**Kick-off: knee continuous passive motion trainer**

After knee surgery, the joint has to be moved for hours a day without the patient's own effort. We need a mains-powered machine that lies on the bed under one leg, left or right, and slowly bends and straightens the knee. Hospitals, clinics and rental firms will order it from our catalogue, 1,000 a year. It is a middle-priced product: cost matters, but not before safety.

What it must do:

- Move the knee from 0 to 125 degrees carrying a leg of 13.5 kg. At its fastest, a full bend takes a minute or less.
- Never force the knee more than 5 degrees past either end, even if the controller fails.
- Fit thighs of 310 to 390 mm, hip to knee, and lower legs of 430 to 490 mm, knee to sole.
- Let the foot be set 15 degrees either way in tilt and in swing. The tilt must hold against 150 N at the ball of the foot.
- Keep the leg where it is if power fails. A therapist at the bedside and a patient lying flat, with either hand, must each be able to stop it.
- Run six hours a day on a ward, and be wiped with disinfectant.

Limits:

- The base is at most 1,000 mm long, and the machine at most 360 mm wide, so that the other leg has room.
- At most 16 kg, so that one person can lift it onto the bed.
- 220 V through a standard C14 inlet, about 30 W in normal use.
- IEC 60601-1 applies. Moving gaps that a finger can reach must not close below 25 mm.

We build tubular and moulded rehabilitation equipment. About four machines a working day will be put together by hand at benches, and we have no supplier for small stainless castings.

The designer's answer:

**What the leg asks**

A 13.5 kg leg weighs 132 N. I share it, rounded up, as 84 N on the thigh, 38 N on the calf and 11 N on the foot. Two harder cases follow from use: someone leans 300 N on the straight knee, or the foot pushes 150 N at its ball, 130 mm from the ankle.

**A hip joint that isn't there**

The thigh must turn about the patient's hip, which lies about 100 mm beyond the base's end and 135 mm above the bed. A real hinge there would put a frame beside the pelvis. Instead, lower links swing on a low base pivot, and short curved links of 133 mm steer the thigh frame. The point 400 mm up the thigh then moves only about 40 mm lengthwise and 30 mm in height between straight and full bend.

The lower links telescope by 100 mm, for thighs of 300 to 400 mm. The calf tubes telescope by 90 mm, for 416 to 506 mm from knee to sole.

**Pushing from the bed**

Near straight, 1 mm of carriage travel lifts the thigh sling 2.1 mm and the calf sling 1.5 mm. The leg therefore asks 84 × 2.1 + 38 × 1.5 = 233 N, or about 270 N with the cradle. I budget 470 N for friction and a stiff knee, still to be tested.

A motor at the base pivot would need about 45 N m there, so a 1.2 N m gearmotor needs 37:1 more reduction beside the patient's hip. A belt on a 10 mm radius pulley gets only 120 N from the same motor, and drops the leg when power fails unless a brake is added.

A Tr16 x 4 screw gives 2π × 1.2 N m × 0.35 / 4 mm = 660 N. Its efficiency of 35% is below half, so it should hold the leg by itself. At 180 rpm the carriage runs at 12 mm/s.

The price is leverage. At full bend, 1 mm of travel turns the knee only 0.00184 rad, so 660 N could become some 360 N m at the knee. The controller must lower the motor's current limit as the knee bends.

**Rail and carriage**

The 6063 rail, 110 × 45 × 582 mm, is backbone, guide and cable duct in one extrusion. The struts push 47 mm above the screw, which is 31 N m at 660 N. Two acetal shoes, 100 mm long with 0.2 mm play, take that moment. The bronze nut has 0.3 mm over a much shorter length, so it can tip further than the shoes and is spared. At 660 N its thread pressure is about 0.8 MPa.

The carriage plate runs into notches in the covers. Notches of 30 mm would leave it 12.5 mm on each side. The pivots' screw heads stand 10.75 mm off the middle and pass close above the notches' edges, which must therefore be 2 × (10.75 + 25) = 71.5 mm apart. The notches are 70 mm wide at the rail and flare to about 73 mm at these edges.

Two 6000 bearings hold the screw at the motor end, and a third floats at the hip end.

**Tubes that fold**

Struts, lower links and cradle rails are 304 tube, 19 mm across, which wipes clean. Most have a 1.2 mm wall. The push strut has 2.5 mm, because a 300 N lean on the straight knee, with leg and cradle, becomes 300 × 3.3 + 270 = 1,260 N at the carriage. Each leg's 630 N then bends the bottom bar over about 110 mm: 146 MPa on a section modulus of 475 mm³. A 1.2 mm wall would see 247 MPa, above the yield of annealed 304, about 205 MPa.

Star knobs clamp the telescopes. At 1.5 N m, an M6 stud presses with about 1,250 N and holds some 375 N a side by friction. With the knee nearly straight, the rated drive asks 330 N. Its 800 N current limit asks 400 N and the lean 630 N, and the thigh setting will slip. The knees' own stops end the slip, but a healing knee drops onto them. A locking pin in a row of holes must hold each side against the 630 N; the drilled tubes have to be recalculated.

**Ending the travel at the knee**

A stop in the rail can't guard the straight knee, because its place moves 1 mm for each mm of thigh setting. So each knee has a 6 mm steel pin in a curved slot that ends 3 degrees past straight. Driven onto the stops at the 800 N current limit, with the leg's weight helping, each pin bears about 1.6 kN, or 27 MPa on the 10 mm thick nylon tongue and 33 MPa on the fork's two 4 mm cheeks.

Before that, at -1 degree, the second track of the knee sensor opens the motor's line without firmware. Full bend falls at nearly the same carriage position at every thigh setting, so there one rail switch serves, with a rubber buffer behind it at 126.5 degrees or less.

**Holding the foot**

The push is 150 N × 130 mm = 19.5 N m about the ankle. A plain friction face under a hand knob holds about a tenth of that. Two rings of 72 face teeth lock it in 5 degree steps; 36 teeth, in steps of 10, would skip the 15 degrees that the brief asks for. At 23 mm radius they carry 840 N, and their 60 degree flanks lift with at most 485 N against about 600 N from the knob. Swing across the leg is lightly loaded, so a rubber washer and a knob clamp it.

Two 50 mm hook-and-loop straps keep the foot on the tray, one over the toes and one over the instep. Each runs down through the slots in the tray's rim and folds back onto itself.

**Making a thousand a year**

- Housings are moulded ABS V0. Thermoformed shells would need their screw pillars and lips glued in.
- Each machine has six fork ends and six saddle lugs. At 6,000 of each a year, and with no castings to be had, they are metal injection moulded, welded on and bored in line.
- Knees, foot tray and buckles are moulded in PA6-GF30.
- Hip brackets are milled from 6061. Tabs, curved links and chassis are laser-cut.
- Motor, screw set, medical 24 V 60 W supply, 4.3 inch touch screen, switches, bearings and knobs are bought.

**Leads and two ways to stop**

Mains stays inside the foot housing. Leads from the hip end run through a closed channel in the rail, and a coiled cable joins the knee sensor to the hip housing.

A mushroom button on the foot housing serves the therapist but is out of a lying patient's reach. The patient gets a hand-held stop on a 2 m coiled lead. Both contacts lie in series in the motor bridge's supply, and unplugging the hand stop also stops the motor.

**Building and servicing it**

Strips and carriage go into the rail first, then end blocks, bearings, chassis, motor and electrics, then housings, links, cradle and foot unit. The covers are screwed from below and lift 60 mm before their leads need unplugging. The screw is greased each year through the rail's slot.

**Check against the brief**

- 0 to 125 degrees: met by the geometry, at carriage -73 and 372 mm with the longest thigh, but the slings touch past about 115 and must be shortened first.
- Left or right leg: met, cradle and foot tray are symmetrical.
- Past the ends: met by the geometry, against 5 degrees: 3 at the knees' stops and under 2 at the steel pins behind the rail's buffer; how far the nylon yields is to be tested.
- 13.5 kg leg: 470 N budgeted against 660 N; to be tested.
- Full bend in a minute: 445 mm at 12 mm/s is 37 s, and longer with the knee slowed near straight; to be tested.
- Leg lengths: the ranges are met, 300 to 400 and 416 to 506 mm, but with the shortest thigh the hip point sinks about 50 mm toward full bend. That is to be tested. **Missed** under the lean and at the drive's current limit: the thigh clamps hold 375 N a side against 630 N and 400 N, and the locking pins that must hold it have to be worked out.
- Foot settings: the range is met, 20 degrees each way, and tilt can be set to 15, in steps of 360 / 72 = 5 degrees. The 150 N hold depends on a well-tightened knob, which pulls 18 mm off the teeth's centre; which teeth then stay in mesh has to be worked out, and the hold tested.
- Holding without power: the screw should hold by itself; to be tested with worn, fresh-greased threads.
- Stops: both provided; the patient's reach with either hand, about 1.1 m from the socket, is to be tested.
- Size: met, base 888 mm of 1,000, width 318 mm of 360 over the knobs, without the mains plug.
- Mass: 14 kg estimated against 16; to be weighed.
- 220 V through a C14 inlet: provided. 30 W: to be tested.
- 25 mm finger gap: the thigh hoop keeps an estimated 26 mm over the hip cover, and the carriage's screw heads about as much in the covers' notches, both to be measured. **Missed** where the foot tray passes the upright strut: an estimated 22 mm with a neutral foot and 4 mm at the worst setting. The tray can also pass the rail by as little as 4 mm, and the struts' feet nearly meet at full bend with the shortest thigh. With the knee straight and the shortest thigh, the push strut's bottom bar comes down to an estimated 76 + 4.5 - 9.5 - 59 = 12 mm over the rail's slot strips. The tray's path and the struts' feet need guards, whose shape has to be worked out, and the gaps beside the hinges are still to be checked.
- Six hours a day, disinfectant, the rest of IEC 60601-1: to be tested, but **missed** for a single fault: without a current cap outside the firmware, the drive can overload a bent knee. The knees have no seals; whether they need them, and whether foam slings and fabric straps can be wiped clean, must be settled before release.
- Cost and bench time: not costed.

Other weak spots: past about 115 degrees the slings touch and push each other aside. That closes another finger gap, so they must become shorter; how far has to be worked out. Shallower ones would lift the leg off the knee hinges' axis. The falling current limit relies on firmware, and a fault that leaves it at 800 N could bend a healing knee with 800 N / 1.84 rad/m = 435 N m. The knee sensor's second track must cap the current without firmware; the caps have to be worked out.

The model that follows has no current cap, thigh pins, guards or shorter slings yet, and all of them hold up its release. Next:

1. Work out the current cap and the thigh pins.
2. Draw the guards and the shorter slings.
3. Measure the gaps again and load the ankle.

design.py (build123d, millimetres) builds the pieces and their assembly, and ends with product, the parts list, where each made piece names the folder of its shop programs. Its other words: bodies: what moves as one, the first standing still; joins: how the copies of a body hold; joints: a tree, each at 0 in the pose drawn; stops: copies that meet at the end of a range; loops: pins that close a linkage; couples: gears, screws, belts and cables; followers: pushed along until they touch; springs: their two ends; cables: drawn only; order: each copy with the way it comes from, and how far; show: about six seconds of the product at work; carries: the load of its use; yearly: how many are made in a year; spec: the ratings, loads, sizes and flows of such a product; drives: what moves each axis; tools: tool points with their payload; unit: two parts of one bought reducer or screw. Part 1 of 4:

FILE: design.py
"""Knee continuous passive motion trainer: a screw-driven carriage folds a tubular leg cradle from 0 to 125 degrees."""
import functools
from bisect import bisect
from itertools import accumulate
from math import acos, atan2, cos, degrees, hypot, pi, radians, sin, sqrt, tan

from build123d import *


SIDES = (-1, 1)
PITCH = {3: 0.5, 4: 0.7, 5: 0.8, 6: 1.0, 8: 1.0}  # the M8 is the limit switches' fine thread

# ---------------------------------------------------------------- linkage
# The links are proportioned so that, at every setting, the upright strut stays 33 degrees or more off the calf's line and passes under the heel,
# the hoop stays 25 above the hip cover (IEC 60601-1, fingers), and the carriage reaches 125 degrees at nearly the same place.
HALF_TRACK = 110  # middle plane to the rails and links
BASE_PIVOT = (396, 25)
LINK_SLOPE = 29
LINK_OFFSET = 53  # base pivot to the lower link's axis
LINK_KNOB, LINK_LUG, LINK_CORNER = 221, 336, 362  # along the lower link
LINK_BEND, LINK_RISE = 48, 49
LUG_DROP = 25  # tube axis to a lug's eye
PUSH_LENGTH, UPRIGHT_LENGTH, CURVED_LENGTH = 268, 166, 133
CARRIAGE_PIVOT_Z, CARRIAGE_PIVOT_GAP = 76, 24
CALF_PIVOT, CALF_KNOB, CALF_LUG, CALF_END, ANKLE = 110, 312, 332, 343, 415  # from the knee
THIGH_PIVOT, THIGH_HOOP, THIGH_END = 175, 201, 217  # from the knee
STROKE, TRAVEL = (-73, 372), (-75.2, 384)  # carriage: knee straight to 125 degrees, and from the knees' stops to the hip buffer
THIGH_SETTING, CALF_SETTING = (-100, 0), (-60, 30)  # hip to knee 300 to 400, knee to sole 416 to 506
ANKLE_SWING, ANKLE_STEP, FOOT_SWING = 20, 5, 20

# ---------------------------------------------------------------- tubes and pivots
TUBE_D, TUBE_WALL, INNER_D, TUBE_BEND_R = 19, 1.2, 16, 30
INNER_WALL, HOOP_WALL, INNER_LEAD_IN = 3, 1.5, 1  # the knobs' studs press on the inner tubes
PUSH_WALL, PUSH_BORE = 2.5, 16.5  # the push strut bears a lean on the straight knee; its ends are bored for the forks
LINK_MOUTH, LINK_INNER_TIP, CALF_INNER_TIP = 207, 243, 266  # tips of the inner tubes
STOP_SCREW_D, STOP_PILOT, STUD_HOLE = 2.9, 2.3, 6.5
PUSH_FOOT, PUSH_HALF, PUSH_SPLAY = 31, 35, 25  # height and half width of the bottom, splay of the legs
UPRIGHT_FOOT, UPRIGHT_HALF, UPRIGHT_SPLAY = 36, 50, 45
PUSH_NECK, UPRIGHT_NECK = 20, 16  # the tabs pass each other at full bend with the shortest thigh
HOOP_R, HOOP_SLOPE, COPE_R = 117, 52, 10
EYE_T, EYE_R = 4, 10
PIVOT_D, PIVOT_SEAT, PIVOT_FLANGE = 8, 11, 16  # DIN 923 M6 shoulder screws
JOURNAL_D, JOURNAL_SEAT, JOURNAL_FLANGE = 12, 15, 20
BUSH_FLANGE_T, BUSH_PRESS, BUSH_CLOSE = 0.8, 0.05, 0.04  # a bush's bore closes as it is pressed into metal
RUNNING_PLAY, SHOULDER_PLAY, END_PLAY, CLIP_PLAY = 0.05, 0.03, 0.15, 0.35  # shoulder: the least play on a bought screw's 8 h9
DOWEL_D, DOWEL_PRESS, DOWEL_PLAY = 4, 0.02, 0.03  # ISO 2338
DOWEL_RELIEF = 0.1  # of each pair of dowels, one locates in a reamed hole and the other clocks in a drilled one
THIGH_STUD = 20  # the thigh knobs' studs reach the inner tubes well before their hubs reach the bosses
CLIP_D, CLIP_T = 9, 1.1  # DIN 6799
FORK_FLATS, FORK_SLOT, FORK_THROAT, FORK_BODY, FORK_SPIGOT = 15, 5.3, 12.5, 16, 8  # the tubes' slotted ends are forks of moulded stainless, welded on
LUG_LENGTH, LUG_WIDTH, LUG_SEAT = 22, 22, 12.5
BOSS_D, LINK_BOSS_D, BOSS_FACE, BOSS_ROOT = 14, 16, 15.5, 5  # faces from the tube's axis
CURVED_WIDTH, CURVED_RISE = 20, 7

# ---------------------------------------------------------------- knee
KNEE_R, KNEE_HALF, KNEE_WALL, KNEE_COVER_T = 22, 15, 3, 2.5
TONGUE_HALF, KNEE_PLAY = 5, 0.3
SOCKET_D, SOCKET_FLOOR, SOCKET_END, SOCKET_PLAY = 25, 23.5, 50, 0.1
KNEE_SCREW_R, KNEE_CABLE_ANGLE, KNEE_FOLD, CABLE_D = 15, -64, 128, 4
KNEE_PIN_D, KNEE_PIN_FLAT, KNEE_PIN_SEAT, SENSOR_SHAFT_D, SENSOR_FLAT = 10, 4.2, -3.5, 6, 1.5
KNEE_STOP = -3  # each knee's stop pin meets the end of its tongue's slot just past straight, at every thigh setting
KNEE_CUT_OUT = -1  # here the knee sensor's second track opens the motor's line, at every thigh setting
KNEE_LAST = 126.5  # the most that the hip buffer allows
STOP_PIN_D, STOP_PIN_L, STOP_PIN_R, STOP_PIN_ANGLE, STOP_PIN_SLOT = 6, 26, 15, 135, 6.4
RAIL_PIN_X, RAIL_PIN_D, RAIL_PIN_L = 37, 4, 22  # a spring pin from below clocks and keeps each rail in its socket
SENSOR_D, SENSOR_EAR, SENSOR_SEAT = 19, 13, 12
KNEE_CABLE_SLANT, SENSOR_COVER_RISE = 15, 3.5  # the cable leaves outward, under a deeper cover, so that the tongue's socket swings past behind it
CHEEK_IN = TONGUE_HALF + 0.2
CHEEK_OUT = CHEEK_IN + EYE_T

# ---------------------------------------------------------------- foot unit, slings
DISC_D, DISC_T, DISC_Y, HUB_D, HUB_H, HUB_SOCKET = 50, 7, 92, 24, 29, 16
CLAMP_R, WASHER_D, WASHER_T, WASHER_SQUEEZE = 18, 66, 1, 0.6
# The ankle knob draws two rings of 72 face teeth into each other; undone by two turns, it lets the bracket slide out of mesh along its pivots.
ROSETTE_T, ROSETTE_BORE, ROSETTE_WEB, ROSETTE_WELD_R = 4, 43, 1.5, 12
MESH_DEPTH, MESH_ANGLE, ANKLE_FLOAT, ANKLE_SHOULDER = 1, 60, 2, 8
HUB_BOSS_D, HUB_RELIEF, COLLAR_D, COLLAR_L = 19, 3, 11, 22
BRACKET_T, BRACKET_W, BRACKET_BACK, BRACKET_R = 4, 70, 70, 12
TRAY_WALL, TRAY_FLOOR, TRAY_HALF, TRAY_RIM, TRAY_HEEL, TRAY_TOE = 3, 4, 48, 57, -58, 180
TRAY_EDGE, HEEL_DEPTH, HEEL_FLAT, HEEL_END, HEEL_R, HEEL_RIM_R = 8, 46, -18, 40, 12, 16
TRAY_SLOTS, TRAY_SLOT_X, TRAY_SLOT_W = [(125, 88), (11, 48)], 52.5, 3  # middle and length: in the rim, for the toe strap and the instep strap
FOOT_STRAP_W, FOOT_STRAP_RISE = 50, 4  # rise: from the rim's underside to where the strap begins to arch
SWIVEL_D, SWIVEL_PEG_D, SWIVEL_PEG_R, SWIVEL_PLATE_T = 15, 8, 25, 3
INSERT_D, INSERT_L, INSERT_HEAD, INSERT_HEAD_T = 8, 8, 12, 1.2
SLING_LENGTH, SLING_DEPTH, SLING_T, SLING_TOP, SLING_HALF = 160, 68, 12, 10, 98
SLING_BEVEL, SLING_SLOPE = (20, 8, 1), 70  # bevel: length, outside, inside
STRAP_AT, STRAP_W, STRAP_T, STRAP_TAIL = (62, 124), 25, 1.5, 42
SLING_START = (-264, 16)  # calf, thigh
BUCKLE_W, BUCKLE_HALF, BUCKLE_H, BUCKLE_NOSE, BUCKLE_NOSE_R = 31, 13, 29, (-5, 12), 7
BUCKLE_WALL, BUCKLE_SEAT, BUCKLE_PILOT = 3, 12, 2.8  # a tapping screw under the strap holds each buckle on its rail
CAM_PIN_D, CAM_PIN_L, CAM_BORE, CAM_HEIGHT, CAM_R = 3, 30, 3.1, 6, 4  # height: of the pin over the buckle's bed
CAM_LEVER, CAM_LEVER_T, CAM_TIP_R, CAM_DROOP, CAM_HOOD, CAM_EAR, CAM_SWING = 20, 2, 20, 2, 6.2, 1.6, 30
# The teeth stand on a spiral that rises toward the strap's tail: the leg's pull turns them further in, and the lever stays clear of the strap.
CAM_TEETH, CAM_FIRST_TOOTH, CAM_TOOTH_STEP, CAM_TOOTH_H = 4, (4.3, -96), (0.5, 14), 0.55  # radius and angle
BED_GROOVES, BED_GROOVE_H = (-4.4, -3, -1.6), 0.45
SPRING_WIRE, SPRING_R, SPRING_TURNS, SPRING_PITCH, SPRING_PRELOAD = 0.6, 2, 5.5, 0.65, 35  # 11 N mm shut, 20 N mm open
SPRING_LEGS, SPRING_HOOK, SPRING_BEND_R, SPRING_ROOM = (7.6, 5.6), 2.8, 1.2, 4.3  # legs: on the cheek and under the cam's hood

# ---------------------------------------------------------------- base
FOOT_H, SEAM, WALL, DRAFT = 3, 25, 3, 3
CHASSIS_Z, CHASSIS_T = FOOT_H + WALL, 4
DECK_Z = CHASSIS_Z + CHASSIS_T
RAIL_X, RAIL_HALF, RAIL_TOP, RAIL_SHOULDER, RAIL_WALL, SLOT_HALF = (-260, 322), 55, 55, 13, 3, 7
STRIP_X = (-252, 290)
CHAMBER_HALF, WEB_T, RIB_T, RIB_H, RAIL_FLOOR = 34, 2.5, 4, 5, 6
PORTS, PORT_D = [(y, z) for y in (-40, 40) for z in (20, 47.5)], 3.8
END_DOWELS, END_DOWEL_L = [(y, 34) for y in (-38, 38)], 16
RAIL_SCREWS = [(x, y) for x in (-245, -205, 232, 305) for y in (-47, 47)]
SCREW_Z, SCREW_D, SCREW_LEAD, NUT_D, NUT_SCREW_Y = 29, 16, 4, 24, 17  # Tr16 x 4
NUT_L, NUT_PLAY = 30, 0.3  # the nut can cock four times as far as the shoes, which therefore take the struts' moment
BLOCK_L, BLOCK_W, BLOCK_H, BLOCK_SHIFT, PLATE_T = 100, 44, 30, 16, 5  # shift: from the upright strut's pivot toward the hip
PLATE_SCREWS, SHOE_SCREWS = [(-19, 15.5), (19, 15.5)], [(-42, 8.5), (42, -8.5)]
SHOE_PLAY, SHOE_SIDE_PLAY, SHOE_SEAT, SHOE_HOLE = 0.2, 0.3, 5, 4.2
END_T, END_HALF, END_BOTTOM, END_TOP = 20, 46, 11, 53
BEARING_D, BEARING_BORE, BEARING_W, BEARING_RELIEF = 26, 10, 8, 21  # bearing 6000
RETAINER_T, RETAINER_SCREW_Y = 4, 18
SWITCH_AT, SWITCH_NOSE, BUFFER_AT, BUFFER_H = (26, 39), 5, (-27, 39), 11
END_PINS, END_PIN_D, END_PIN_L, END_PIN_H = [(y, 20) for y in (-27, 27)], 8, 20, 9.5  # the shoes meet them before a switch's plunger bottoms
MOTOR_X, MOTOR_D, MOTOR_PILOT, MOTOR_PCD, MOTOR_SHAFT_D = -328, 36, 22, 28, 8
MOUNT_T, MOUNT_HALF, MOUNT_FOOT, MOUNT_SCREWS = 2, 32, 24, [(15, -24), (15, 24)]
COUPLING_X, COUPLING_L = -320, 30
PILLOW_L, PILLOW_W, PILLOW_TOP, PILLOW_Y, PILLOW_SCREW = 36, 30, 36, 88, 13
PILLOW_DOWEL_Y, PILLOW_DOWEL_L, PILLOW_DOWEL_IN = 10, 10, 6.5
HIP_T, HIP_R, HIP_FACE, HIP_TOP, HIP_HEEL, HIP_CHIN, HIP_SOCKET, HIP_SEAT = 20, 19, 67, 66.5, 48, 39, 19, 5
TRUNNION_D, TRUNNION_T, TRUNNION_NECK, TRUNNION_SCREW_R, TRUNNION_CLOCK = 34, 8, 18, 12, 49
SUPPLY_AT, SUPPLY_SIZE, SUPPLY_HOLES = (-346, -56), (114, 40, 28.5), [(-53, 15), (53, -15)]
BOARD_AT, BOARD_SIZE, BOARD_T, STANDOFF_H = (-347, 68), (95, 60), 1.6, 12
BOARD_HOLES = [(x, y) for x in (-43, 43) for y in (-25.5, 25.5)]
BOARD_PLUGS = dict(supply=(-31, -23), stop=(-19, -23), motor=(-2, -23), screen=(16, -23), pendant=(29, -24.5), foot_limit=(41, -14), hip_limit=(41, -4), knee=(41, 8))
EARTH_AT = (-385, -90)
INLET_AT, INLET_CUT, INLET_SCREW_X = (-356, 40), (27.5, 30), 18  # IEC 60320 C14 with fuse drawer
ROCKER_AT, ROCKER_CUT = (-306, 39), (22, 28)
INLET_BLADES, ROCKER_BLADES = [(-7, 3), (7, 3), (0, 7)], [(x, y) for y in (6, -6) for x in (5, -5)]  # live before neutral
INLET_BACK, ROCKER_BACK, BLADE_SIZE, RECEPTACLE_L = 22, 18, (0.8, 6.3, 8), 19  # DIN 46244 tabs
STOP_AT, STOP_D, STOP_PANEL, BOOT_L = (-332, -110, 64), 16, 4, 39
SCREEN_WINDOW, SCREEN_LAND, SCREEN_SEAT = (62, 100), 3.8, 9.1  # 4.3 inch; the gasket's flat land and the screws' bosses lie so far under the deck
GASKET_T, GASKET_GAP, GASKET_W = 2, 1.35, 3  # closed-cell foam under the screen's window, free and squeezed
SEAL_T, SEAL_GAP = 0.8, 0.65  # rubber under the stop switch, free and squeezed
SCREEN_SCREWS = [(x, y) for x in (-31, 31) for y in (-56.5, 56.5)]
GLAND_Z, GLAND_D, PLUG_D, PLUG_L = 37, 12, 8, 13  # the panel sockets of knee cable and pendant, and their M8 plugs
PENDANT_AT, PENDANT_D, PENDANT_L, PENDANT_SLEEVE = (400, 150), 28, 85, 20  # the patient's stop switch lies on the bed behind the hip housing
VENTS, VENT_SIZE = [(x, 114) for x in range(-354, -306, 6)], (2.5, 18)  # in the floor and the far wall, for the supply's heat and the buzzer

# Housings. plan: half outline at the seam (x, y, corner, lean of the wall, width and height of the top edge's round).
# crown, wing: heights along x in the middle and beside it; ridge: where one falls to the other; deck: x, z, length, width, tilt.
FOOT_HOUSING = dict(
    plan=[(-447, 36, 14, 0, 18, 20), (-443, 84, 10, 0, 14, 16), (-399, 133, 11, 0, 9, 8), (-279, 133, 14, 0, 9, 7), (-232, 80, 16, 2, 9, 10), (-178, 73, 10, 11, 6, 9), (-178, 36, 12, 29, 7, 8)],
    crown=[(-450, 52), (-434, 60), (-410, 68), (-380, 73), (-340, 78), (-300, 80), (-275, 78), (-250, 68), (-228, 62.5), (-170, 62)],
    wing=[(-450, 46), (-420, 57), (-398, 64.5), (-275, 64.5), (-245, 61), (-170, 60)],
    ridge=[(-450, 72), (-310, 72), (-250, 48), (-170, 48)], deck=(-351, 79, 90, 124, 10),
    notch=(-246, 1), pillar_top=42, pillars=[(-413, 85), (-262, 82)], screws=[(-414, 45), (-290, 88)], feet=[(-380, 112), (-292, 112)],
    chassis=[(-430, 55), (-402, 70), (-398, 102), (-282, 102), (-274, 66), (-192, 60)])
HIP_HOUSING = dict(
    plan=[(201, 36, 12, 22, 7, 8), (201, 71, 8, 7, 5, 8), (226, 75, 9, 0, 6, 6), (264, 104, 9, 0, 8, 6), (360, 98.5, 20, 0, 10, 8), (418, 98.5, 10, 0, 9, 7), (439, 82, 9, 1, 8, 6), (441, 36, 14, 1, 8, 6)],
    crown=[(195, 61), (240, 62), (275, 66), (300, 68), (330, 65.5), (365, 59), (410, 48.5), (445, 41)],
    wing=[(195, 56), (240, 54), (290, 53), (360, 49), (420, 44), (445, 40)],
    ridge=[(195, 50), (260, 50), (320, 58), (445, 58)], deck=(368, 56.5, 84, 96, -12),
    notch=(286, -1), pillar_top=30, pillars=[(290, 85), (427, 36)], screws=[(330, 55), (396, 28)], feet=[(335, 80), (422, 52)],
    chassis=[(215, 58), (250, 62), (305, 72), (315, 90), (416, 90)])
RIDGE_FALL, NOTCH_HALF, RAIL_GAP, LIP_H, PILLAR_SEAT = 26, 35, 0.4, 2.5, 3


def polar(length, angle):
    return Vector(length * cos(radians(angle)), 0, length * sin(radians(angle)))


def slope(a, b):
    return degrees(atan2(b.Z - a.Z, b.X - a.X))


def elbow(a, first, b, second, way):
    """Where a link from a meets a link from b."""
    span = (b - a).length
    return a + polar(first, slope(a, b) + way * degrees(acos((first**2 + span**2 - second**2) / (2 * first * span))))


def frame(origin, angle):
    return Pos(origin) * Rot(0, -angle, 0)


def point(place, x=0, y=0, z=0):
    return (place * Pos(x, y, z)).position


def way(place, x=0, y=0, z=0):
    return list(point(place, x, y, z) - place.position)


BASE = Vector(BASE_PIVOT[0], 0, BASE_PIVOT[1])
ARM = frame(BASE, -LINK_SLOPE)
LINK = ARM * Pos(0, 0, LINK_OFFSET)
LINK_TIP = LINK * Pos(-LINK_CORNER, 0, 0) * Rot(0, LINK_BEND, 0) * Pos(-LINK_RISE, 0, 0)
PUSH_TOP = point(LINK, -LINK_LUG, 0, -LUG_DROP)
PUSH_PIVOT = Vector(PUSH_TOP.X - sqrt(PUSH_LENGTH**2 - (PUSH_TOP.Z - CARRIAGE_PIVOT_Z) ** 2), 0, CARRIAGE_PIVOT_Z)
UPRIGHT_PIVOT = PUSH_PIVOT - Vector(CARRIAGE_PIVOT_GAP, 0, 0)
UPRIGHT_TOP = elbow(LINK_TIP.position, CALF_LUG - CALF_PIVOT, UPRIGHT_PIVOT, UPRIGHT_LENGTH, -1)
CALF = frame(LINK_TIP.position, slope(UPRIGHT_TOP, LINK_TIP.position)) * Pos(CALF_PIVOT, 0, LUG_DROP)
KNEE = CALF.position
CURVED_PIVOT = point(LINK, -LINK_KNOB)
CURVED_TOP = elbow(KNEE, THIGH_PIVOT, CURVED_PIVOT, CURVED_LENGTH, 1)
THIGH = frame(KNEE, slope(KNEE, CURVED_TOP))
CURVED = frame(CURVED_PIVOT, slope(CURVED_PIVOT, CURVED_TOP))
PUSH = frame(PUSH_PIVOT, slope(PUSH_PIVOT, PUSH_TOP))
UPRIGHT = frame(UPRIGHT_PIVOT, slope(UPRIGHT_PIVOT, UPRIGHT_TOP))
FOOT = CALF * Pos(-ANKLE, 0, 0)
TRAY = FOOT * Pos(BRACKET_T + WASHER_T - BRACKET_BACK, 0, 0) * Location(Plane.YZ)
KNEE_BENT = slope(UPRIGHT_TOP, LINK_TIP.position) - slope(KNEE, CURVED_TOP)
CARRIAGE = Pos(UPRIGHT_PIVOT.X, 0, SCREW_Z)
BLOCK = CARRIAGE * Pos(BLOCK_SHIFT, 0, 0)
FORWARD, BACKWARD, DOWN = Rot(0, 90, 0), Rot(0, -90, 0), Rot(180, 0, 0)
FLAT = Rot(90, 0, 0)  # a piece drawn in XY stands in the machine's side plane
ENDS = [Pos(RAIL_X[0], 0, 0), Pos(RAIL_X[1], 0, 0) * Rot(0, 0, 180)]
SCREEN = frame(Vector(FOOT_HOUSING["deck"][0], 0, FOOT_HOUSING["deck"][1]), FOOT_HOUSING["deck"][4])
BOARD = Pos(*BOARD_AT, CHASSIS_Z + STANDOFF_H)
PILLOW_MID = PILLOW_Y - PILLOW_W / 2
PILLOW_SCREWS = [(BASE.X + x, side * PILLOW_MID) for side in SIDES for x in (-PILLOW_SCREW, PILLOW_SCREW)]
PILLOW_DOWELS = [(BASE.X + way * PILLOW_SCREW, side * PILLOW_MID + way * PILLOW_DOWEL_Y) for side in SIDES for way in SIDES]


def out(side, y):
    """On that side at y from the middle, with z pointing outward."""
    return Pos(0, side * y, 0) * Rot(-90 * side, 0, 0)


def on_panel(x, z):
    """On the foot housing's side wall, with z pointing outward."""
    return Pos(x, (z - SEAM) * tan(radians(DRAFT)) - FOOT_HOUSING["plan"][2][1], z) * Rot(90 - DRAFT, 0, 0)


def on_shoulder(side):
    """On the hip housing's slanted wall on that side, with z pointing outward."""
    (x0, y0, *_), (x1, y1, *_) = HIP_HOUSING["plan"][2:4]
    turn = 90 + side * (90 + degrees(atan2(y1 - y0, x1 - x0)))
    return Pos((x0 + x1) / 2, side * (y0 + y1) / 2, SEAM) * Rot(0, 0, turn) * Rot(90 - DRAFT, 0, 0) * Pos(0, GLAND_Z - SEAM, 0)


def both(places):
    return [(x, side * y) for x, y in places for side in SIDES]


INLET, ROCKER, GLAND = on_panel(*INLET_AT), on_panel(*ROCKER_AT), on_shoulder(-1)
PENDANT_SOCKET = on_shoulder(1)


# ---------------------------------------------------------------- features that many pieces share
def revolved(profile):
    """A solid of revolution about z from (radius, z) corners."""
    with BuildPart() as part:
        with BuildSketch(Plane.XZ):
            Polygon(*profile, align=None)
        revolve(axis=Axis.Z)
    return part.part


def rod(d, z0, z1, draft=0, x=0, y=0):
    """A round post from z0 to z1 that narrows toward z1 by its draft."""
    plane, r = Plane((x, y, z0), z_dir=(0, 0, z1 - z0)), d / 2
    return Solid.make_cone(r, r - abs(z1 - z0) * tan(radians(draft)), abs(z1 - z0), plane) if draft else Solid.make_cylinder(r, abs(z1 - z0), plane)


def slab(x0, x1, y0, y1, z0, z1):
    return Solid.make_box(abs(x1 - x0), abs(y1 - y0), abs(z1 - z0), Plane((min(x0, x1), min(y0, y1), min(z0, z1))))


def hole(at, along, d, depth, **more):
    return dict(at=list(at), along=list(along), d=d, depth=depth, **more)


def tapped(at, along, size, depth, through=False):
    pitch = PITCH[size]
    deep = depth + 2 * pitch * through
    return hole(at, along, round(size - pitch, 1), deep + 2 * pitch, tap=size, tap_depth=deep, pitch=pitch)


def reamed(at, along, size, depth):
    return hole(at, along, round(size - 0.2, 1) if size <= 13 else round(size) - 0.5, depth, ream=size, countersink=round(size + 0.6, 1))


def dowel_seat(at, along, depth, locates):
    if locates:
        return reamed(at, along, DOWEL_D + DOWEL_PLAY, depth)
    return hole(at, along, DOWEL_D + DOWEL_RELIEF, depth, countersink=DOWEL_D + 0.6)


def cutters(holes):
    """What drill, tap, reamer and countersink take out."""
    tools = []
    for h in holes:
        r, depth = h["d"] / 2, h["depth"]
        wide = h.get("tap", h.get("ream", h["d"])) / 2
        mouth = h.get("countersink", 2 * wide) / 2
        profile = [(0, -0.5), (mouth, -0.5), *([(mouth, 0), (wide, mouth - wide)] if mouth > wide else [])]
        profile += [(wide, h["tap_depth"]), (r, h["tap_depth"])] if "tap" in h else [(wide, depth)] if "ream" in h else []
        tools.append(Location(Plane(h["at"], z_dir=h["along"])) * revolved(profile + [(r, depth), (0, depth + 0.6 * r)]))
    return tools


def drilled(blank, holes):
    with BuildPart() as part:
        add(blank)
        add(cutters(holes), mode=Mode.SUBTRACT)
    return part.part


def bent_tube(corners, radius, d, wall):
    """A tube in the XY plane along straights that meet at the corners."""
    with BuildPart() as part:
        with BuildLine() as path:
            FilletPolyline(*corners, radius=radius)
        with BuildSketch(Plane(Vector(corners[0]), z_dir=Vector(corners[1]) - Vector(corners[0]))):
            Circle(d / 2)
            Circle(d / 2 - wall, mode=Mode.SUBTRACT)
        sweep(path=path.wire())
    return part.part


def arc_slot(radius, middle, swing, width):
    with BuildSketch() as sketch:
        with BuildLine(mode=Mode.PRIVATE):
            arc = CenterArc((0, 0), radius, middle - swing, 2 * swing)
        SlotArc(arc, width)
    return sketch.sketch


def sector(radius, middle, swing):
    with BuildSketch() as sketch:
        with BuildLine():
            arc = CenterArc((0, 0), radius, middle - swing, 2 * swing)
            Polyline(arc @ 1, (0, 0), arc @ 0)
        make_face()
    return sketch.sketch


def straight_tube(start, end, d, wall):
    with BuildPart() as part:
        with BuildSketch(Plane.YZ.offset(start)):
            Circle(d / 2)
            Circle(d / 2 - wall, mode=Mode.SUBTRACT)
        extrude(amount=end - start)
    return part.part


# ---------------------------------------------------------------- housings
def along_x(rows, x):
    """A height or width at x, eased round the rows' corners."""
    def straight(x):
        x = min(max(x, rows[0][0]), rows[-1][0])
        (a, u), (b, v) = next(pair for pair in zip(rows, rows[1:]) if x <= pair[1][0])
        return u + (v - u) * (x - a) / (b - a)
    return sum(straight(x + step) for step in (-10, -5, 0, 5, 10)) / 5


def roof(housing, x, y):
    crown, wing, ridge = (along_x(housing[name], x) for name in ("crown", "wing", "ridge"))
    crown -= (y / 50) ** 2
    fall = min(max((abs(y) - ridge) / RIDGE_FALL, 0), 1)
    return crown + (wing - crown) * fall * fall * (3 - 2 * fall)


def stations(housing):
    """Places round the plan, from the middle of one end: (point, inward mitre, lean, width and height of the top round)."""
    half = [(housing["plan"][0][0], 0, 12, *housing["plan"][0][3:]), *housing["plan"], (housing["plan"][-1][0], 0, 12, *housing["plan"][-1][3:])]
    plan = half + [(x, -y, *rest) for x, y, *rest in half[-2:0:-1]]
    points = [Vector(x, y, SEAM) for x, y, *_ in plan]
    ways = [(b - a).normalized() for a, b in zip(points, points[1:] + points[:1])]
    mitres = [(ways[k - 1] + w).cross(Vector(0, 0, 1)) / (1 + ways[k - 1].dot(w)) for k, w in enumerate(ways)]
    corners, spots = [(p, m, *row[2:]) for p, m, row in zip(points, mitres, plan)], []
    for a, b in zip(corners, corners[1:] + corners[:1]):
        length = (b[0] - a[0]).length
        free = length - a[2] - b[2]
        steps = max(round(free / 12), 1)
        for run in [0] + [a[2] + free * k / steps for k in range(steps + 1)]:
            spot = [u + (v - u) * (run / length) for u, v in zip(a, b)]
            spots.append((*spot[:2], *spot[3:]))
    return spots


def eased(loop):
    return [(loop[k - 1] + p * 4 + loop[(k + 1) % len(loop)]) / 6 for k, p in enumerate(loop)]


def ring(loop):
    """A closed section in two mirrored halves."""
    middle = len(loop) // 2
    halves = (loop[: middle + 1], loop[middle:] + loop[:1])
    return Wire([Edge.make_spline(h, [Vector(0, h[1].Y, 0), Vector(0, -h[-2].Y, 0)], parameters=list(range(len(h))), scale=False) for h in halves])


def plan_loft(housing, levels):
    """A solid through the plan's outline at (height, inset) levels."""
    spots = stations(housing)
    return Solid.make_loft([ring(eased([p + inward * inset + Vector(0, 0, z - SEAM) for p, inward, *_ in spots])) for z, inset in levels], ruled=True)


def cover_sections(housing):
    """Closed sections from the seam over wall, wings and ridge to the flat deck."""
    deck_x, deck_z, length, width, tilt = housing["deck"]
    on_deck = lambda p: Vector(p.X, p.Y, deck_z + (p.X - deck_x) * tan(radians(tilt)))
    on_roof = lambda p: Vector(p.X, p.Y, roof(housing, p.X, p.Y))
    columns = []
    for p, inward, lean, wide, high in stations(housing):
        top = on_roof(p + inward * (lean + wide / 2)).Z - SEAM
        lean += top * tan(radians(DRAFT))
        wall = lambda rise: p + inward * (lean * rise / top) + Vector(0, 0, rise)
        edge = on_roof(p + inward * (lean + wide))
        way = Vector(edge.X - deck_x, edge.Y, 0).normalized()
        rim = lambda grow: Vector(deck_x, 0, 0) + way / (abs(way.X / (length / 2 + grow)) ** 8 + abs(way.Y / (width / 2 + grow)) ** 8) ** (1 / 8)
        column = [wall((top - high) * k / 3) for k in range(4)] + [wall(top)]
        column += [on_roof(edge + (rim(7) - edge) * (k / 7)) for k in range(8)] + [on_deck(rim(grow)) for grow in (1, -4, -9, -14)]
        for _ in range(3):
            spans = [p for a, b, c in zip(column, column[1:], column[2:]) for p in ((a + b) / 2, (a + b * 6 + c) / 8)]
            column = [column[0], *spans, (column[-2] + column[-1]) / 2, column[-1]]
        columns.append(column)
    return [eased(list(loop)) for loop in zip(*columns)]


def evenly(rows, count=34):
    """Sections at even steps: a loft through uneven ones bulges."""
    run = [0, *accumulate(sum((q - p).length for p, q in zip(a, b)) for a, b in zip(rows, rows[1:]))]
    spots = [(min(bisect(run, s := run[-1] * k / (count - 1)), len(run) - 1), s) for k in range(count)]
    return [[p + (q - p) * ((s - run[j - 1]) / (run[j] - run[j - 1])) for p, q in zip(rows[j - 1], rows[j])] for j, s in spots]


def cover_body(housing, wall=0):
    """The cover's outer body, or the room that a wall leaves inside it."""
    rows = cover_sections(housing)
    if wall:
        inner = []
        for j, row in enumerate(rows):
            below, above = rows[max(j - 1, 0)], rows[min(j + 1, len(rows) - 1)]
            inner.append([p + (row[(i + 1) % len(row)] - row[i - 1]).cross(above[i] - below[i]).normalized() * wall for i, p in enumerate(row)])
        rows = [[p + (q - p) * ((SEAM - 1 - p.Z) / (q.Z - p.Z)) for p, q in zip(inner[0], inner[8])]] + inner[4:]
    return Solid.make_loft([ring(row) for row in evenly(rows)])


def notch_body(housing, grow, top):
    """The flared notch in which the carriage plate runs into a cover: 25 clear of the pivots' screw heads, and closed 4 before the rail's end."""
    _, way = housing["notch"]
    with BuildPart() as part:
        for z, half in ((RAIL_TOP + RAIL_GAP, NOTCH_HALF), (top, NOTCH_HALF + (top - RAIL_TOP) / 4)):
            with BuildSketch(Plane.XY.offset(z)):
                with Locations((RAIL_X[way < 0] + way * (NOTCH_HALF + 54), 0)):
                    SlotCenterToCenter(100, 2 * (half + grow))
        loft()
    return part.part


def doorway(half, top, depth, round_top=0.5):
    """A drafted opening up from below the seam, along y."""
    with BuildPart() as part:
        with BuildSketch(Plane.XZ) as sketch:
            lean = (top - SEAM + 2) * tan(radians(1))
            Polygon((-half - lean, SEAM - 2), (half + lean, SEAM - 2), (half, top), (-half, top), align=None)
            fillet(sketch.vertices().group_by(Axis.Y)[-1], round_top)
        extrude(amount=depth / 2, both=True)
    return part.part


def wall_openings(housing):
    """Openings in a cover's wall that run down to the seam."""
    end, way = housing["notch"]
    rail = Pos(end + way * 70, 0, 0) * Rot(0, 0, 90) * doorway(RAIL_HALF + RAIL_GAP, RAIL_TOP + RAIL_GAP + 0.1, 96, RAIL_SHOULDER)
    if housing is FOOT_HOUSING:
        panel = housing["plan"][2][1]
        vents = [Pos(x, panel, 0) * doorway(VENT_SIZE[0] / 2, SEAM + VENT_SIZE[1], 14, 1) for x, _ in VENTS]
        return [rail, *vents, *(Pos(x, -panel, 0) * doorway(w / 2, z + h / 2 + 0.3, 20) for (x, z), (w, h) in ((INLET_AT, INLET_CUT), (ROCKER_AT, ROCKER_CUT)))]
    half = TRUNNION_NECK / 2 + 1
    return [rail, *(Pos(BASE.X, side * HALF_TRACK, 0) * doorway(half, SEAM + half, 44, half - 0.5) for side in SIDES)]


@functools.cache
def cover_parts(foot):
    """Outer body, room, what is open to the seam, and what is open to the top."""
    housing = FOOT_HOUSING if foot else HIP_HOUSING
    top = housing["pillar_top"]
    standing, sunk = [notch_body(housing, WALL, 90)], [notch_body(housing, 0, 92)]
    for x, y in both(housing["pillars"]):
        standing.append(rod(7, top, 90, -0.5, x, y) - rod(2.8, top, roof(housing, x, y) - WALL - 0.3, 0.5, x, y))
    if foot:
        for x, y in SCREEN_SCREWS:
            seat = point(SCREEN, x, y, -SCREEN_SEAT)
            standing.append(rod(6.4, seat.Z - 2, 100, -0.5, seat.X, seat.Y) & SCREEN * slab(-60, 60, -70, 70, -SCREEN_SEAT, 30))
        with BuildPart() as land:
            with BuildSketch(Plane.XY.offset(-SCREEN_LAND)):
                RectangleRounded(*[size + 2 * GASKET_W + 1 for size in SCREEN_WINDOW], 4)
            extrude(amount=2, taper=-30)
        standing.append(SCREEN * land.part)
        standing.append(rod(STOP_D + 8, STOP_AT[2] - STOP_PANEL, 90, -1, *STOP_AT[:2]))
        with BuildPart() as window:
            for z, grow in ((-SCREEN_LAND - 0.5, 0), (2, 4)):
                with BuildSketch(Plane.XY.offset(z)):
                    RectangleRounded(SCREEN_WINDOW[0] + grow - 1, SCREEN_WINDOW[1] + grow - 1, 1 + grow / 2)
            loft()
        sunk += [SCREEN * window.part, rod(STOP_D + 0.3, STOP_AT[2] - STOP_PANEL, 90, -0.5, *STOP_AT[:2]), rod(STOP_D + 7, STOP_AT[2], 90, -20, *STOP_AT[:2])]
    rebate = plan_loft(housing, [(SEAM - 0.5, 1.3), (SEAM + LIP_H + 0.3, 1.5)])
    return cover_body(housing), cover_body(housing, WALL).cut(*standing), [rebate, *wall_openings(housing)], sunk


def cover(foot, holes):
    outer, room, openings, sunk = cover_parts(foot)
    with BuildPart() as part:
        add(outer)
        for cut in (room, *openings, *sunk, *cutters(holes)):
            add(cut, mode=Mode.SUBTRACT)
    return part.part


def into(place, x=0, y=0, z=0, along=-1):
    """A hole's mouth in a frame, and its direction along that frame's z."""
    return point(place, x, y, z), way(place, z=along)


FOOT_COVER_HOLES = [hole(*into(INLET, side * INLET_SCREW_X), 3.4, WALL + 1) for side in SIDES] + [hole(*into(SCREEN, x, y, -SCREEN_SEAT, 1), 1.7, 5.5) for x, y in SCREEN_SCREWS]
HIP_COVER_HOLES = [hole(*into(place), GLAND_D + 0.2, WALL + 1) for place in (GLAND, PENDANT_SOCKET)]


def make_foot_cover():
    return cover(True, FOOT_COVER_HOLES)


def make_hip_cover():
    return cover(False, HIP_COVER_HOLES)


GASKET_INSIDE = [size - 0.6 for size in SCREEN_WINDOW]
GASKET_OUTSIDE = [size + 2 * GASKET_W for size in GASKET_INSIDE]


def make_screen_gasket():
    with BuildPart() as part:
        with BuildSketch():
            RectangleRounded(*GASKET_OUTSIDE, 1 + GASKET_W)
            RectangleRounded(*GASKET_INSIDE, 1, mode=Mode.SUBTRACT)
        extrude(amount=GASKET_T)
    return part.part


def under_screws(housing):
    """Screws (x, y, size) with their heads under a chassis plate, for which the base has holes."""
    rail = [(x, y, 4) for x, y in RAIL_SCREWS]
    return rail[:4] if housing is FOOT_HOUSING else rail[4:] + [(x, y, 5) for x, y in PILLOW_SCREWS]


@functools.cache
def base_parts(foot):
    """Outer body with its lip, room, pillars, what is open to the seam, and what is open to the underside."""
    housing = FOOT_HOUSING if foot else HIP_HOUSING
    floor, top = FOOT_H + WALL, housing["pillar_top"]
    outer = plan_loft(housing, [(FOOT_H, 3), (FOOT_H + 0.7, 1.5), (floor - 0.5, 0.7), (SEAM, 0)]).fuse(plan_loft(housing, [(SEAM - 1, 1.6), (SEAM + LIP_H, 1.75)]))
    standing = [rod(15, FOOT_H + 1, top, 2.5, x, y) for x, y in both(housing["pillars"])]
    room = plan_loft(housing, [(floor, WALL + 2), (floor + 1.5, WALL + 0.6), (SEAM + LIP_H + 1, WALL - 0.1)])
    sunk = [rod(10.6, FOOT_H - 1, top - PILLAR_SEAT, 2.5, x, y) + rod(3.9, FOOT_H, top, 0, x, y) for x, y in both(housing["pillars"])]
    sunk += [rod(4.5, FOOT_H - 1, floor, 0, x, y) for x, y in both(housing["screws"])]
    sunk += [rod(2 * size + 2, FOOT_H - 1, floor, 2, x, y) for x, y, size in under_screws(housing)]
    end, way = housing["notch"]
    flip = Pos(0, 0, 2 * SEAM + 1) * DOWN
    openings = [flip * Pos(end + way * 70, 0, 0) * Rot(0, 0, 90) * doorway(RAIL_HALF + RAIL_GAP, 2 * SEAM + 1 + RAIL_GAP - DECK_Z, 40, 2)]
    if foot:
        room += [rod(6, floor + 0.5, floor - 0.8, 3, MOTOR_X + x, y) for x, y in MOUNT_SCREWS]  # under the tips of the motor mount's screws
        sunk += [Solid.extrude((Pos(x, y, FOOT_H - 1) * SlotOverall(*VENT_SIZE[::-1], rotation=90, mode=Mode.PRIVATE)).face(), (0, 0, WALL + 1)) for x, y in VENTS]
        panel = housing["plan"][2][1]
        openings += [slab(x - w / 2 - 1, x + w / 2 + 1, -panel - 5, 6 - panel, SEAM - 0.3, SEAM + 5) for (x, _), (w, _) in ((INLET_AT, INLET_CUT), (ROCKER_AT, ROCKER_CUT))]
    else:
        half = TRUNNION_NECK / 2 + 1
        openings += [flip * Pos(BASE.X, side * HALF_TRACK, 0) * doorway(half, SEAM + 1 + half, 38, half - 0.5) for side in SIDES]
    return outer, room, standing, openings, sunk


def base(foot):
    outer, room, standing, openings, sunk = base_parts(foot)
    with BuildPart() as part:
        add(outer)
        add(room, mode=Mode.SUBTRACT)
        add(standing)
        add(openings + sunk, mode=Mode.SUBTRACT)
    return part.part


def make_foot_base():
    return base(True)


def make_hip_base():
    return base(False)


# ---------------------------------------------------------------- rail and drive
def shifted(at, places):
    return [(at[0] + x, at[1] + y) for x, y in places]


def chassis_holes(housing):
    """Clearance holes (x, y, d) for the laser, and the holes that are drilled or tapped."""
    down, top = (0, 0, -1), CHASSIS_T
    holes = [tapped((x, y, top), down, 4, top, True) for x, y in both(housing["screws"])]
    if housing is FOOT_HOUSING:
        holes += [tapped((x, y, top), down, 4, top, True) for x, y in shifted((MOTOR_X, 0), MOUNT_SCREWS)]
        holes += [tapped((x, y, top), down, 3, top, True) for x, y in shifted(SUPPLY_AT, SUPPLY_HOLES)]
        holes += [hole((x, y, top), down, 4.2, top + 1) for x, y in shifted(BOARD_AT, BOARD_HOLES)] + [hole((*EARTH_AT, top), down, 4, top + 1)]
    else:
        holes += [dowel_seat((x, y, top), down, top + 1, x < BASE.X) for x, y in PILLOW_DOWELS]
    return [(x, y, size + 0.5) for x, y, size in under_screws(housing)], holes


def chassis_blank(housing):
    with BuildSketch() as sketch:
        Polygon(*housing["chassis"], *[(x, -y) for x, y in housing["chassis"][::-1]], align=None)
        fillet(sketch.vertices(), 4)
        for x, y, d in chassis_holes(housing)[0]:
            with Locations((x, y)):
                Circle(d / 2, mode=Mode.SUBTRACT)
    return sketch.sketch


def plate(blank, thickness, holes=()):
    with BuildPart() as part:
        extrude(blank, amount=thickness, dir=(0, 0, 1))
        if holes:
            add(cutters(holes), mode=Mode.SUBTRACT)
    return part.part


def make_foot_chassis():
    return plate(chassis_blank(FOOT_HOUSING), CHASSIS_T, chassis_holes(FOOT_HOUSING)[1])


def make_hip_chassis():
    return plate(chassis_blank(HIP_HOUSING), CHASSIS_T, chassis_holes(HIP_HOUSING)[1])


def rail_section():
    """A chamber with two guide ribs between two cable channels."""
    under_roof, channel = RAIL_TOP - RAIL_WALL, CHAMBER_HALF + WEB_T
    with BuildSketch() as half:
        Polygon((0, DECK_Z), (RAIL_HALF, DECK_Z), (RAIL_HALF, RAIL_TOP), (0, RAIL_TOP), (0, under_roof), (CHAMBER_HALF, under_roof), (CHAMBER_HALF, DECK_Z + RAIL_WALL), (0, DECK_Z + RAIL_WALL), align=None)
        fillet(half.vertices().group_by(Axis.X)[-1].sort_by(Axis.Y)[-1], RAIL_SHOULDER)
        fillet(half.vertices().group_by(Axis.X)[-1].sort_by(Axis.Y)[0], 2)
        with BuildSketch(mode=Mode.SUBTRACT) as way:
            Polygon((channel, DECK_Z + RAIL_FLOOR), (RAIL_HALF - RAIL_WALL, DECK_Z + RAIL_FLOOR), (RAIL_HALF - RAIL_WALL, under_roof), (channel, under_roof), align=None)
            fillet(way.vertices().group_by(Axis.X)[-1].sort_by(Axis.Y)[-1], RAIL_SHOULDER - RAIL_WALL)
        with Locations((CHAMBER_HALF, SCREW_Z)):
            Rectangle(RIB_H, RIB_T, align=(Align.MAX, Align.CENTER))
        with Locations((RAIL_HALF, DECK_Z + 7)):
            Circle(0.7, mode=Mode.SUBTRACT)
        with Locations(END_DOWELS[1]):
            Circle(END_DOWELS[1][0] - CHAMBER_HALF - 0.2)
        for y, z in PORTS[2:]:
            with Locations((y, z)):
                RectangleRounded(8.4, 9.4, 2)
                Circle(PORT_D / 2, mode=Mode.SUBTRACT)
                Rectangle(1.8, 5.5, rotation=0 if z < SCREW_Z else 180, align=(Align.CENTER, Align.MIN), mode=Mode.SUBTRACT)
        mirror(about=Plane.YZ)
    return half.sketch


RAIL_HOLES = [tapped((x, y, DECK_Z), (0, 0, 1), 4, RAIL_FLOOR, True) for x, y in RAIL_SCREWS]
RAIL_HOLES += [dowel_seat(point(end, 0, y, z), way(end, 1), END_DOWEL_L / 2 + 2, y < 0) for end in ENDS for y, z in END_DOWELS]


def make_rail():
    with BuildPart() as part:
        extrude(Plane.YZ.offset(RAIL_X[0]) * rail_section(), amount=RAIL_X[1] - RAIL_X[0], dir=(1, 0, 0))
        add([slab(RAIL_X[0], STRIP_X[1], -SLOT_HALF, SLOT_HALF, SCREW_Z, RAIL_TOP), rod(2 * SLOT_HALF, SCREW_Z, RAIL_TOP, 0, STRIP_X[1])], mode=Mode.SUBTRACT)
        add(cutters(RAIL_HOLES), mode=Mode.SUBTRACT)
    return part.part


STRIP_SECTION = [(PLATE_T / 2, 2.6), (PLATE_T / 2, 4), (10, 3.2), (13, 1.5), (13, 0), (SLOT_HALF, 0), (SLOT_HALF, -RAIL_WALL), (10, -RAIL_WALL), (10, -4.5), (5, -4.5), (5, 1.6)]


def make_slot_strip():
    with BuildPart() as part:
        with BuildSketch(Plane.YZ):
            Polygon(*STRIP_SECTION, align=None)
        extrude(amount=(STRIP_X[1] - STRIP_X[0]) / 2, both=True)
    return part.part


END_BLOCK_HOLES = [hole((-END_T, y, z), (1, 0, 0), 5.2, END_T + 1) for y, z in PORTS]
END_BLOCK_HOLES += [tapped((-END_T, side * RETAINER_SCREW_Y, SCREW_Z), (1, 0, 0), 4, 8) for side in SIDES]
END_BLOCK_HOLES += [tapped((-END_T, *SWITCH_AT), (1, 0, 0), 8, END_T, True)]
END_FACE_HOLES = [tapped((0, *BUFFER_AT), (-1, 0, 0), 4, 8)]
END_FACE_HOLES += [reamed((0, y, z), (-1, 0, 0), END_PIN_D - DOWEL_PRESS, END_PIN_L - END_PIN_H) for y, z in END_PINS]
END_FACE_HOLES += [reamed((0, y, z), (-1, 0, 0), DOWEL_D - DOWEL_PRESS, END_DOWEL_L / 2) for y, z in END_DOWELS]


def make_end_block():
    with BuildPart() as part:
        with BuildSketch(Plane.YZ.offset(-END_T)):
            with Locations((0, END_BOTTOM)):
                Rectangle(2 * END_HALF, END_TOP - END_BOTTOM, align=(Align.CENTER, Align.MIN))
        extrude(amount=END_T)
        seat = [(0, 0), (BEARING_D / 2 + 0.4, 0), (BEARING_D / 2, 0.4), (BEARING_D / 2, 2 * BEARING_W), (BEARING_RELIEF / 2, 2 * BEARING_W), (BEARING_RELIEF / 2, END_T), (0, END_T)]
        add(Pos(-END_T, 0, SCREW_Z) * FORWARD * revolved(seat), mode=Mode.SUBTRACT)
        add(cutters(END_BLOCK_HOLES + END_FACE_HOLES), mode=Mode.SUBTRACT)
    return part.part

def retainer_blank():
    with BuildSketch() as sketch:
        Circle(BEARING_D / 2 + 2)
        SlotCenterToCenter(2 * RETAINER_SCREW_Y, 10, rotation=90)
        Circle(BEARING_RELIEF / 2, mode=Mode.SUBTRACT)
        with GridLocations(0, 2 * RETAINER_SCREW_Y, 1, 2):
            Circle(2.25, mode=Mode.SUBTRACT)
    return sketch.sketch


def make_bearing_retainer():
    return plate(retainer_blank(), RETAINER_T)


def angle_section(t, r, upright, foot):
    """A bent strip: its outer corner at the origin, one leg along +y, the other along +x."""
    with BuildSketch() as sketch:
        Polygon((0, 0), (foot, 0), (foot, t), (t, t), (t, upright), (0, upright), align=None)
        fillet([v for v in sketch.vertices() if hypot(v.X - t, v.Y - t) < 0.01], r)
        fillet([v for v in sketch.vertices() if hypot(v.X, v.Y) < 0.01], r + t)
    return sketch.sketch


MOTOR_SCREWS = [(MOTOR_PCD / 2 * cos(radians(a)), MOTOR_PCD / 2 * sin(radians(a))) for a in (45, 135, 225, 315)]


def mount_face():
    """The motor mount's upright, as (y, height over the chassis)."""
    with BuildSketch() as sketch:
        Rectangle(2 * MOUNT_HALF, SCREW_Z - DECK_Z + MOTOR_D / 2, align=(Align.CENTER, Align.MIN))
        fillet(sketch.vertices().group_by(Axis.Y)[-1], 10)
        with Locations((0, SCREW_Z - DECK_Z)):
            Circle(MOTOR_PILOT / 2 + 0.1, mode=Mode.SUBTRACT)
            with Locations(*MOTOR_SCREWS):
                Circle(1.7, mode=Mode.SUBTRACT)
    return sketch.sketch


def make_motor_mount():
    with BuildPart() as part:
        extrude(Plane.XZ * angle_section(MOUNT_T, MOUNT_T, 50, MOUNT_FOOT), amount=MOUNT_HALF, both=True)
        extrude(Plane.YZ * mount_face(), amount=MOUNT_FOOT, both=True, mode=Mode.INTERSECT)
        add([rod(4.5, -1, MOUNT_T + 1, 0, x, y) for x, y in MOUNT_SCREWS], mode=Mode.SUBTRACT)
    return part.part


BLOCK_END_HOLES = [tapped((BLOCK_L / 2, side * NUT_SCREW_Y, 0), (-1, 0, 0), 4, 11) for side in SIDES]
BLOCK_SIDE_HOLES = [tapped((x - BLOCK_SHIFT, y, BLOCK_H / 2), (0, 0, -1), 4, 8.5) for x, y in PLATE_SCREWS]
BLOCK_SIDE_HOLES += [tapped((side * x, side * BLOCK_W / 2, z), (0, -side, 0), 4, 8) for side in SIDES for x, z in SHOE_SCREWS]
BLOCK_BORE, NUT_SEAT = NUT_D - 0.5, NUT_L + 2


def make_carriage_block():
    with BuildPart() as part:
        Box(BLOCK_L, BLOCK_W, BLOCK_H)
        seat = [(0, 0), (BLOCK_BORE / 2, 0), (BLOCK_BORE / 2, BLOCK_L - NUT_SEAT), (NUT_D / 2, BLOCK_L - NUT_SEAT), (NUT_D / 2, BLOCK_L - 0.4), (NUT_D / 2 + 0.4, BLOCK_L), (0, BLOCK_L)]
        add(Pos(-BLOCK_L / 2, 0, 0) * FORWARD * revolved(seat), mode=Mode.SUBTRACT)
        add(cutters(BLOCK_END_HOLES + BLOCK_SIDE_HOLES), mode=Mode.SUBTRACT)
    return part.part


SHOE_T, SHOE_GROOVE, SHOE_H = CHAMBER_HALF - BLOCK_W / 2 - 1, RIB_T + SHOE_PLAY, BLOCK_H - 1
SHOE_FLOOR = CHAMBER_HALF - RIB_H - BLOCK_W / 2 - SHOE_SIDE_PLAY


def make_guide_shoe():
    with BuildPart() as part:
        Box(BLOCK_L, SHOE_H, SHOE_T, align=(Align.CENTER, Align.CENTER, Align.MIN))
        add(slab(-BLOCK_L, BLOCK_L, -SHOE_GROOVE / 2, SHOE_GROOVE / 2, SHOE_FLOOR, SHOE_T), mode=Mode.SUBTRACT)
        with Locations(*[(x, -z, SHOE_T) for x, z in SHOE_SCREWS]):
            CounterBoreHole(SHOE_HOLE / 2, 4, SHOE_T - SHOE_SEAT)
    return part.part


PLATE_PIVOT, PLATE_FOOT, PLATE_HALF, PLATE_STEM, PLATE_EDGE = CARRIAGE_PIVOT_Z - SCREW_Z - BLOCK_H / 2, 27, 26, 13, 11
PLATE_HOLES = [tapped((x, -PLATE_T / 2, PLATE_PIVOT), (0, 1, 0), 6, PLATE_T, True) for x in (0, CARRIAGE_PIVOT_GAP)]
PLATE_HOLES += [hole((x, y, PLATE_T), (0, 0, -1), 4.5, PLATE_T + 1, countersink=9) for x, y in PLATE_SCREWS]


def plate_face():
    """The carriage plate's upright, as (x, height over the block)."""
    shoulder, low, high = 2 * PLATE_T + 1.5, PLATE_PIVOT - PLATE_EDGE, PLATE_PIVOT + PLATE_EDGE
    with BuildSketch() as sketch:
        Polygon((-PLATE_HALF, 0), (PLATE_HALF, 0), (PLATE_HALF, shoulder), (PLATE_STEM, shoulder), (PLATE_STEM, low), (CARRIAGE_PIVOT_GAP, low), (CARRIAGE_PIVOT_GAP, high),
                (-PLATE_STEM, high), (-PLATE_STEM, shoulder), (-PLATE_HALF, shoulder), align=None)
        fillet([v for v in sketch.vertices() if abs(abs(v.X) - PLATE_STEM) < 0.01], 3)
        with Locations((CARRIAGE_PIVOT_GAP, PLATE_PIVOT)):
            Circle(PLATE_EDGE)
    return sketch.sketch


def make_carriage_plate():
    with BuildPart() as part:
        extrude(Pos(0, -PLATE_T / 2, 0) * (Plane.YZ * angle_section(PLATE_T, PLATE_T, 60, PLATE_FOOT)), amount=50, both=True)
        extrude(Plane.XZ * plate_face(), amount=PLATE_FOOT, both=True, mode=Mode.INTERSECT)
        add(cutters(PLATE_HOLES), mode=Mode.SUBTRACT)
    return part.part


# ---------------------------------------------------------------- base pivot
PILLOW_HOLES = [tapped((side * PILLOW_SCREW, 0, DECK_Z - BASE.Z), (0, 0, 1), 5, 10) for side in SIDES]
PILLOW_HOLES += [reamed((side * PILLOW_SCREW, side * PILLOW_DOWEL_Y, DECK_Z - BASE.Z), (0, 0, 1), DOWEL_D - DOWEL_PRESS, PILLOW_DOWEL_IN) for side in SIDES]


def make_pillow_block():
    with BuildPart() as part:
        add(slab(-PILLOW_L / 2, PILLOW_L / 2, -PILLOW_W / 2, PILLOW_W / 2, DECK_Z - BASE.Z, PILLOW_TOP - BASE.Z))
        Cylinder(JOURNAL_SEAT / 2, PILLOW_W, rotation=(90, 0, 0), mode=Mode.SUBTRACT)
        chamfer(part.edges().filter_by(GeomType.CIRCLE), 0.3)
        add(cutters(PILLOW_HOLES), mode=Mode.SUBTRACT)
    return part.part


def bush_profile(bore, seat, flange):
    r, tight = bore / 2, (seat + BUSH_PRESS) / 2
    return [(r, BUSH_FLANGE_T), (flange / 2, BUSH_FLANGE_T), (flange / 2, 0), (tight, 0), (tight, 0.3 - EYE_T), (tight - 0.3, -EYE_T), (r, -EYE_T)]


PIVOT_BUSH = bush_profile(PIVOT_D + SHOULDER_PLAY + BUSH_CLOSE, PIVOT_SEAT, PIVOT_FLANGE)
KNEE_BUSH = bush_profile(PIVOT_D, PIVOT_SEAT, PIVOT_FLANGE)
JOURNAL_BUSH = bush_profile(JOURNAL_D + BUSH_CLOSE, JOURNAL_SEAT, JOURNAL_FLANGE)


def make_pivot_bush():
    return revolved(PIVOT_BUSH)


def make_knee_bush():  # knurled for its seat in nylon
    return revolved(KNEE_BUSH)


def make_journal_bush():
    return revolved(JOURNAL_BUSH)


def journal_end(z):
    """A journal's end from its clip groove at z: (radius, z) corners."""
    r = (JOURNAL_D - RUNNING_PLAY) / 2
    return [(r, z), (CLIP_D / 2, z), (CLIP_D / 2, z + CLIP_T + 0.05), (r, z + CLIP_T + 0.05), (r, z + 2.1), (r - 0.4, z + 2.5)]


HIP_IN = HALF_TRACK - HIP_T / 2
TRUNNION_SHOULDER = HIP_IN - PILLOW_Y - BUSH_FLANGE_T - 0.05
TRUNNION_GROOVE = TRUNNION_SHOULDER + PILLOW_W + 2 * BUSH_FLANGE_T + CLIP_PLAY
TRUNNION = [(0, -TRUNNION_T), (TRUNNION_D / 2 - 0.55, -TRUNNION_T), (TRUNNION_D / 2 - 0.05, 0.5 - TRUNNION_T), (TRUNNION_D / 2 - 0.05, 0), (TRUNNION_NECK / 2, 0), (TRUNNION_NECK / 2, TRUNNION_SHOULDER),
            ((JOURNAL_D - RUNNING_PLAY) / 2, TRUNNION_SHOULDER), *journal_end(TRUNNION_GROOVE), (0, TRUNNION_GROOVE + 2.5)]
TRUNNION_HOLES = [tapped((side * TRUNNION_SCREW_R, 0, -TRUNNION_T), (0, 0, 1), 5, TRUNNION_T, True) for side in SIDES]
HIP_TURN = Rot(0, 0, 90 - TRUNNION_CLOCK)  # the link's direction in a hip bracket, whose two screws lie on y
HIP_SCREWS = [(0, side * TRUNNION_SCREW_R) for side in SIDES]
HIP_SET_SCREW = 8 - HIP_FACE


def make_trunnion():
    with BuildPart() as part:
        add(revolved(TRUNNION))
        add(cutters(TRUNNION_HOLES), mode=Mode.SUBTRACT)
    return part.part


def hip_outline():
    def touch(x, y, side):
        angle = atan2(y, x) + side * acos(HIP_R / hypot(x, y))
        return HIP_R * cos(angle), HIP_R * sin(angle)
    with BuildSketch() as sketch:
        with Locations(HIP_TURN):
            Polygon(touch(-HIP_HEEL, HIP_TOP, -1), (-HIP_HEEL, HIP_TOP), (-HIP_FACE, HIP_TOP), (-HIP_FACE, HIP_CHIN), touch(-HIP_FACE, HIP_CHIN, 1), align=None)
        Circle(HIP_R)
    return sketch.sketch


HIP_HOLES = [reamed(point(HIP_TURN, -HIP_FACE, LINK_OFFSET), way(HIP_TURN, 1), INNER_D + 0.03, HIP_SOCKET),
             tapped(point(HIP_TURN, HIP_SET_SCREW, HIP_CHIN - 11), way(HIP_TURN, y=1), 5, LINK_OFFSET - HIP_CHIN + 3, True)]


def hip_bracket(side):
    """side: the way along z in which the trunnion's pocket faces."""
    with BuildPart() as part:
        extrude(hip_outline(), amount=HIP_T / 2, both=True)
        add(rod(TRUNNION_D, side * HIP_T, side * (HIP_T / 2 - TRUNNION_T)), mode=Mode.SUBTRACT)
        add(rod(TRUNNION_D + 0.6, side * HIP_T / 2, side * (HIP_T / 2 - 1), 45), mode=Mode.SUBTRACT)
        for x, y in HIP_SCREWS:
            add([rod(5.5, -HIP_T, HIP_T, 0, x, y), rod(10, -side * HIP_T, -side * (HIP_T / 2 - HIP_SEAT), 0, x, y)], mode=Mode.SUBTRACT)
        add(cutters(HIP_HOLES), mode=Mode.SUBTRACT)
    return part.part


def make_near_hip_bracket():
    return hip_bracket(-1)


def make_far_hip_bracket():
    return hip_bracket(1)


# ---------------------------------------------------------------- links and struts
def stop_slot(screw_at, setting):
    """Middle and length of the slot in an inner tube that a stop screw runs in."""
    return screw_at + sum(setting) / 2, setting[1] - setting[0] + STOP_SCREW_D


SLOT_W = 3.2
LINK_INNER, LINK_SLOT = (-LINK_INNER_TIP, HIP_SOCKET - HIP_FACE), stop_slot(-LINK_KNOB, (-THIGH_SETTING[1], -THIGH_SETTING[0]))
CALF_INNER, CALF_SLOT = (HUB_D / 2 - HUB_SOCKET, ANKLE - CALF_INNER_TIP), stop_slot(ANKLE - CALF_KNOB, CALF_SETTING)


def inner_tube(ends, slot):
    with BuildPart() as part:
        add(straight_tube(*ends, INNER_D, INNER_WALL))
        chamfer(part.edges().filter_by(GeomType.CIRCLE).group_by(SortBy.RADIUS)[-1].sort_by(lambda rim: abs(rim.arc_center.X))[-1], INNER_LEAD_IN)
        with BuildSketch():
            with Locations((slot[0], 0)):
                SlotOverall(slot[1], SLOT_W)
        extrude(amount=INNER_D, mode=Mode.SUBTRACT)
    return part.part


def make_link_inner_tube():
    return inner_tube(LINK_INNER, LINK_SLOT)


def make_calf_inner_tube():
    return inner_tube(CALF_INNER, CALF_SLOT)
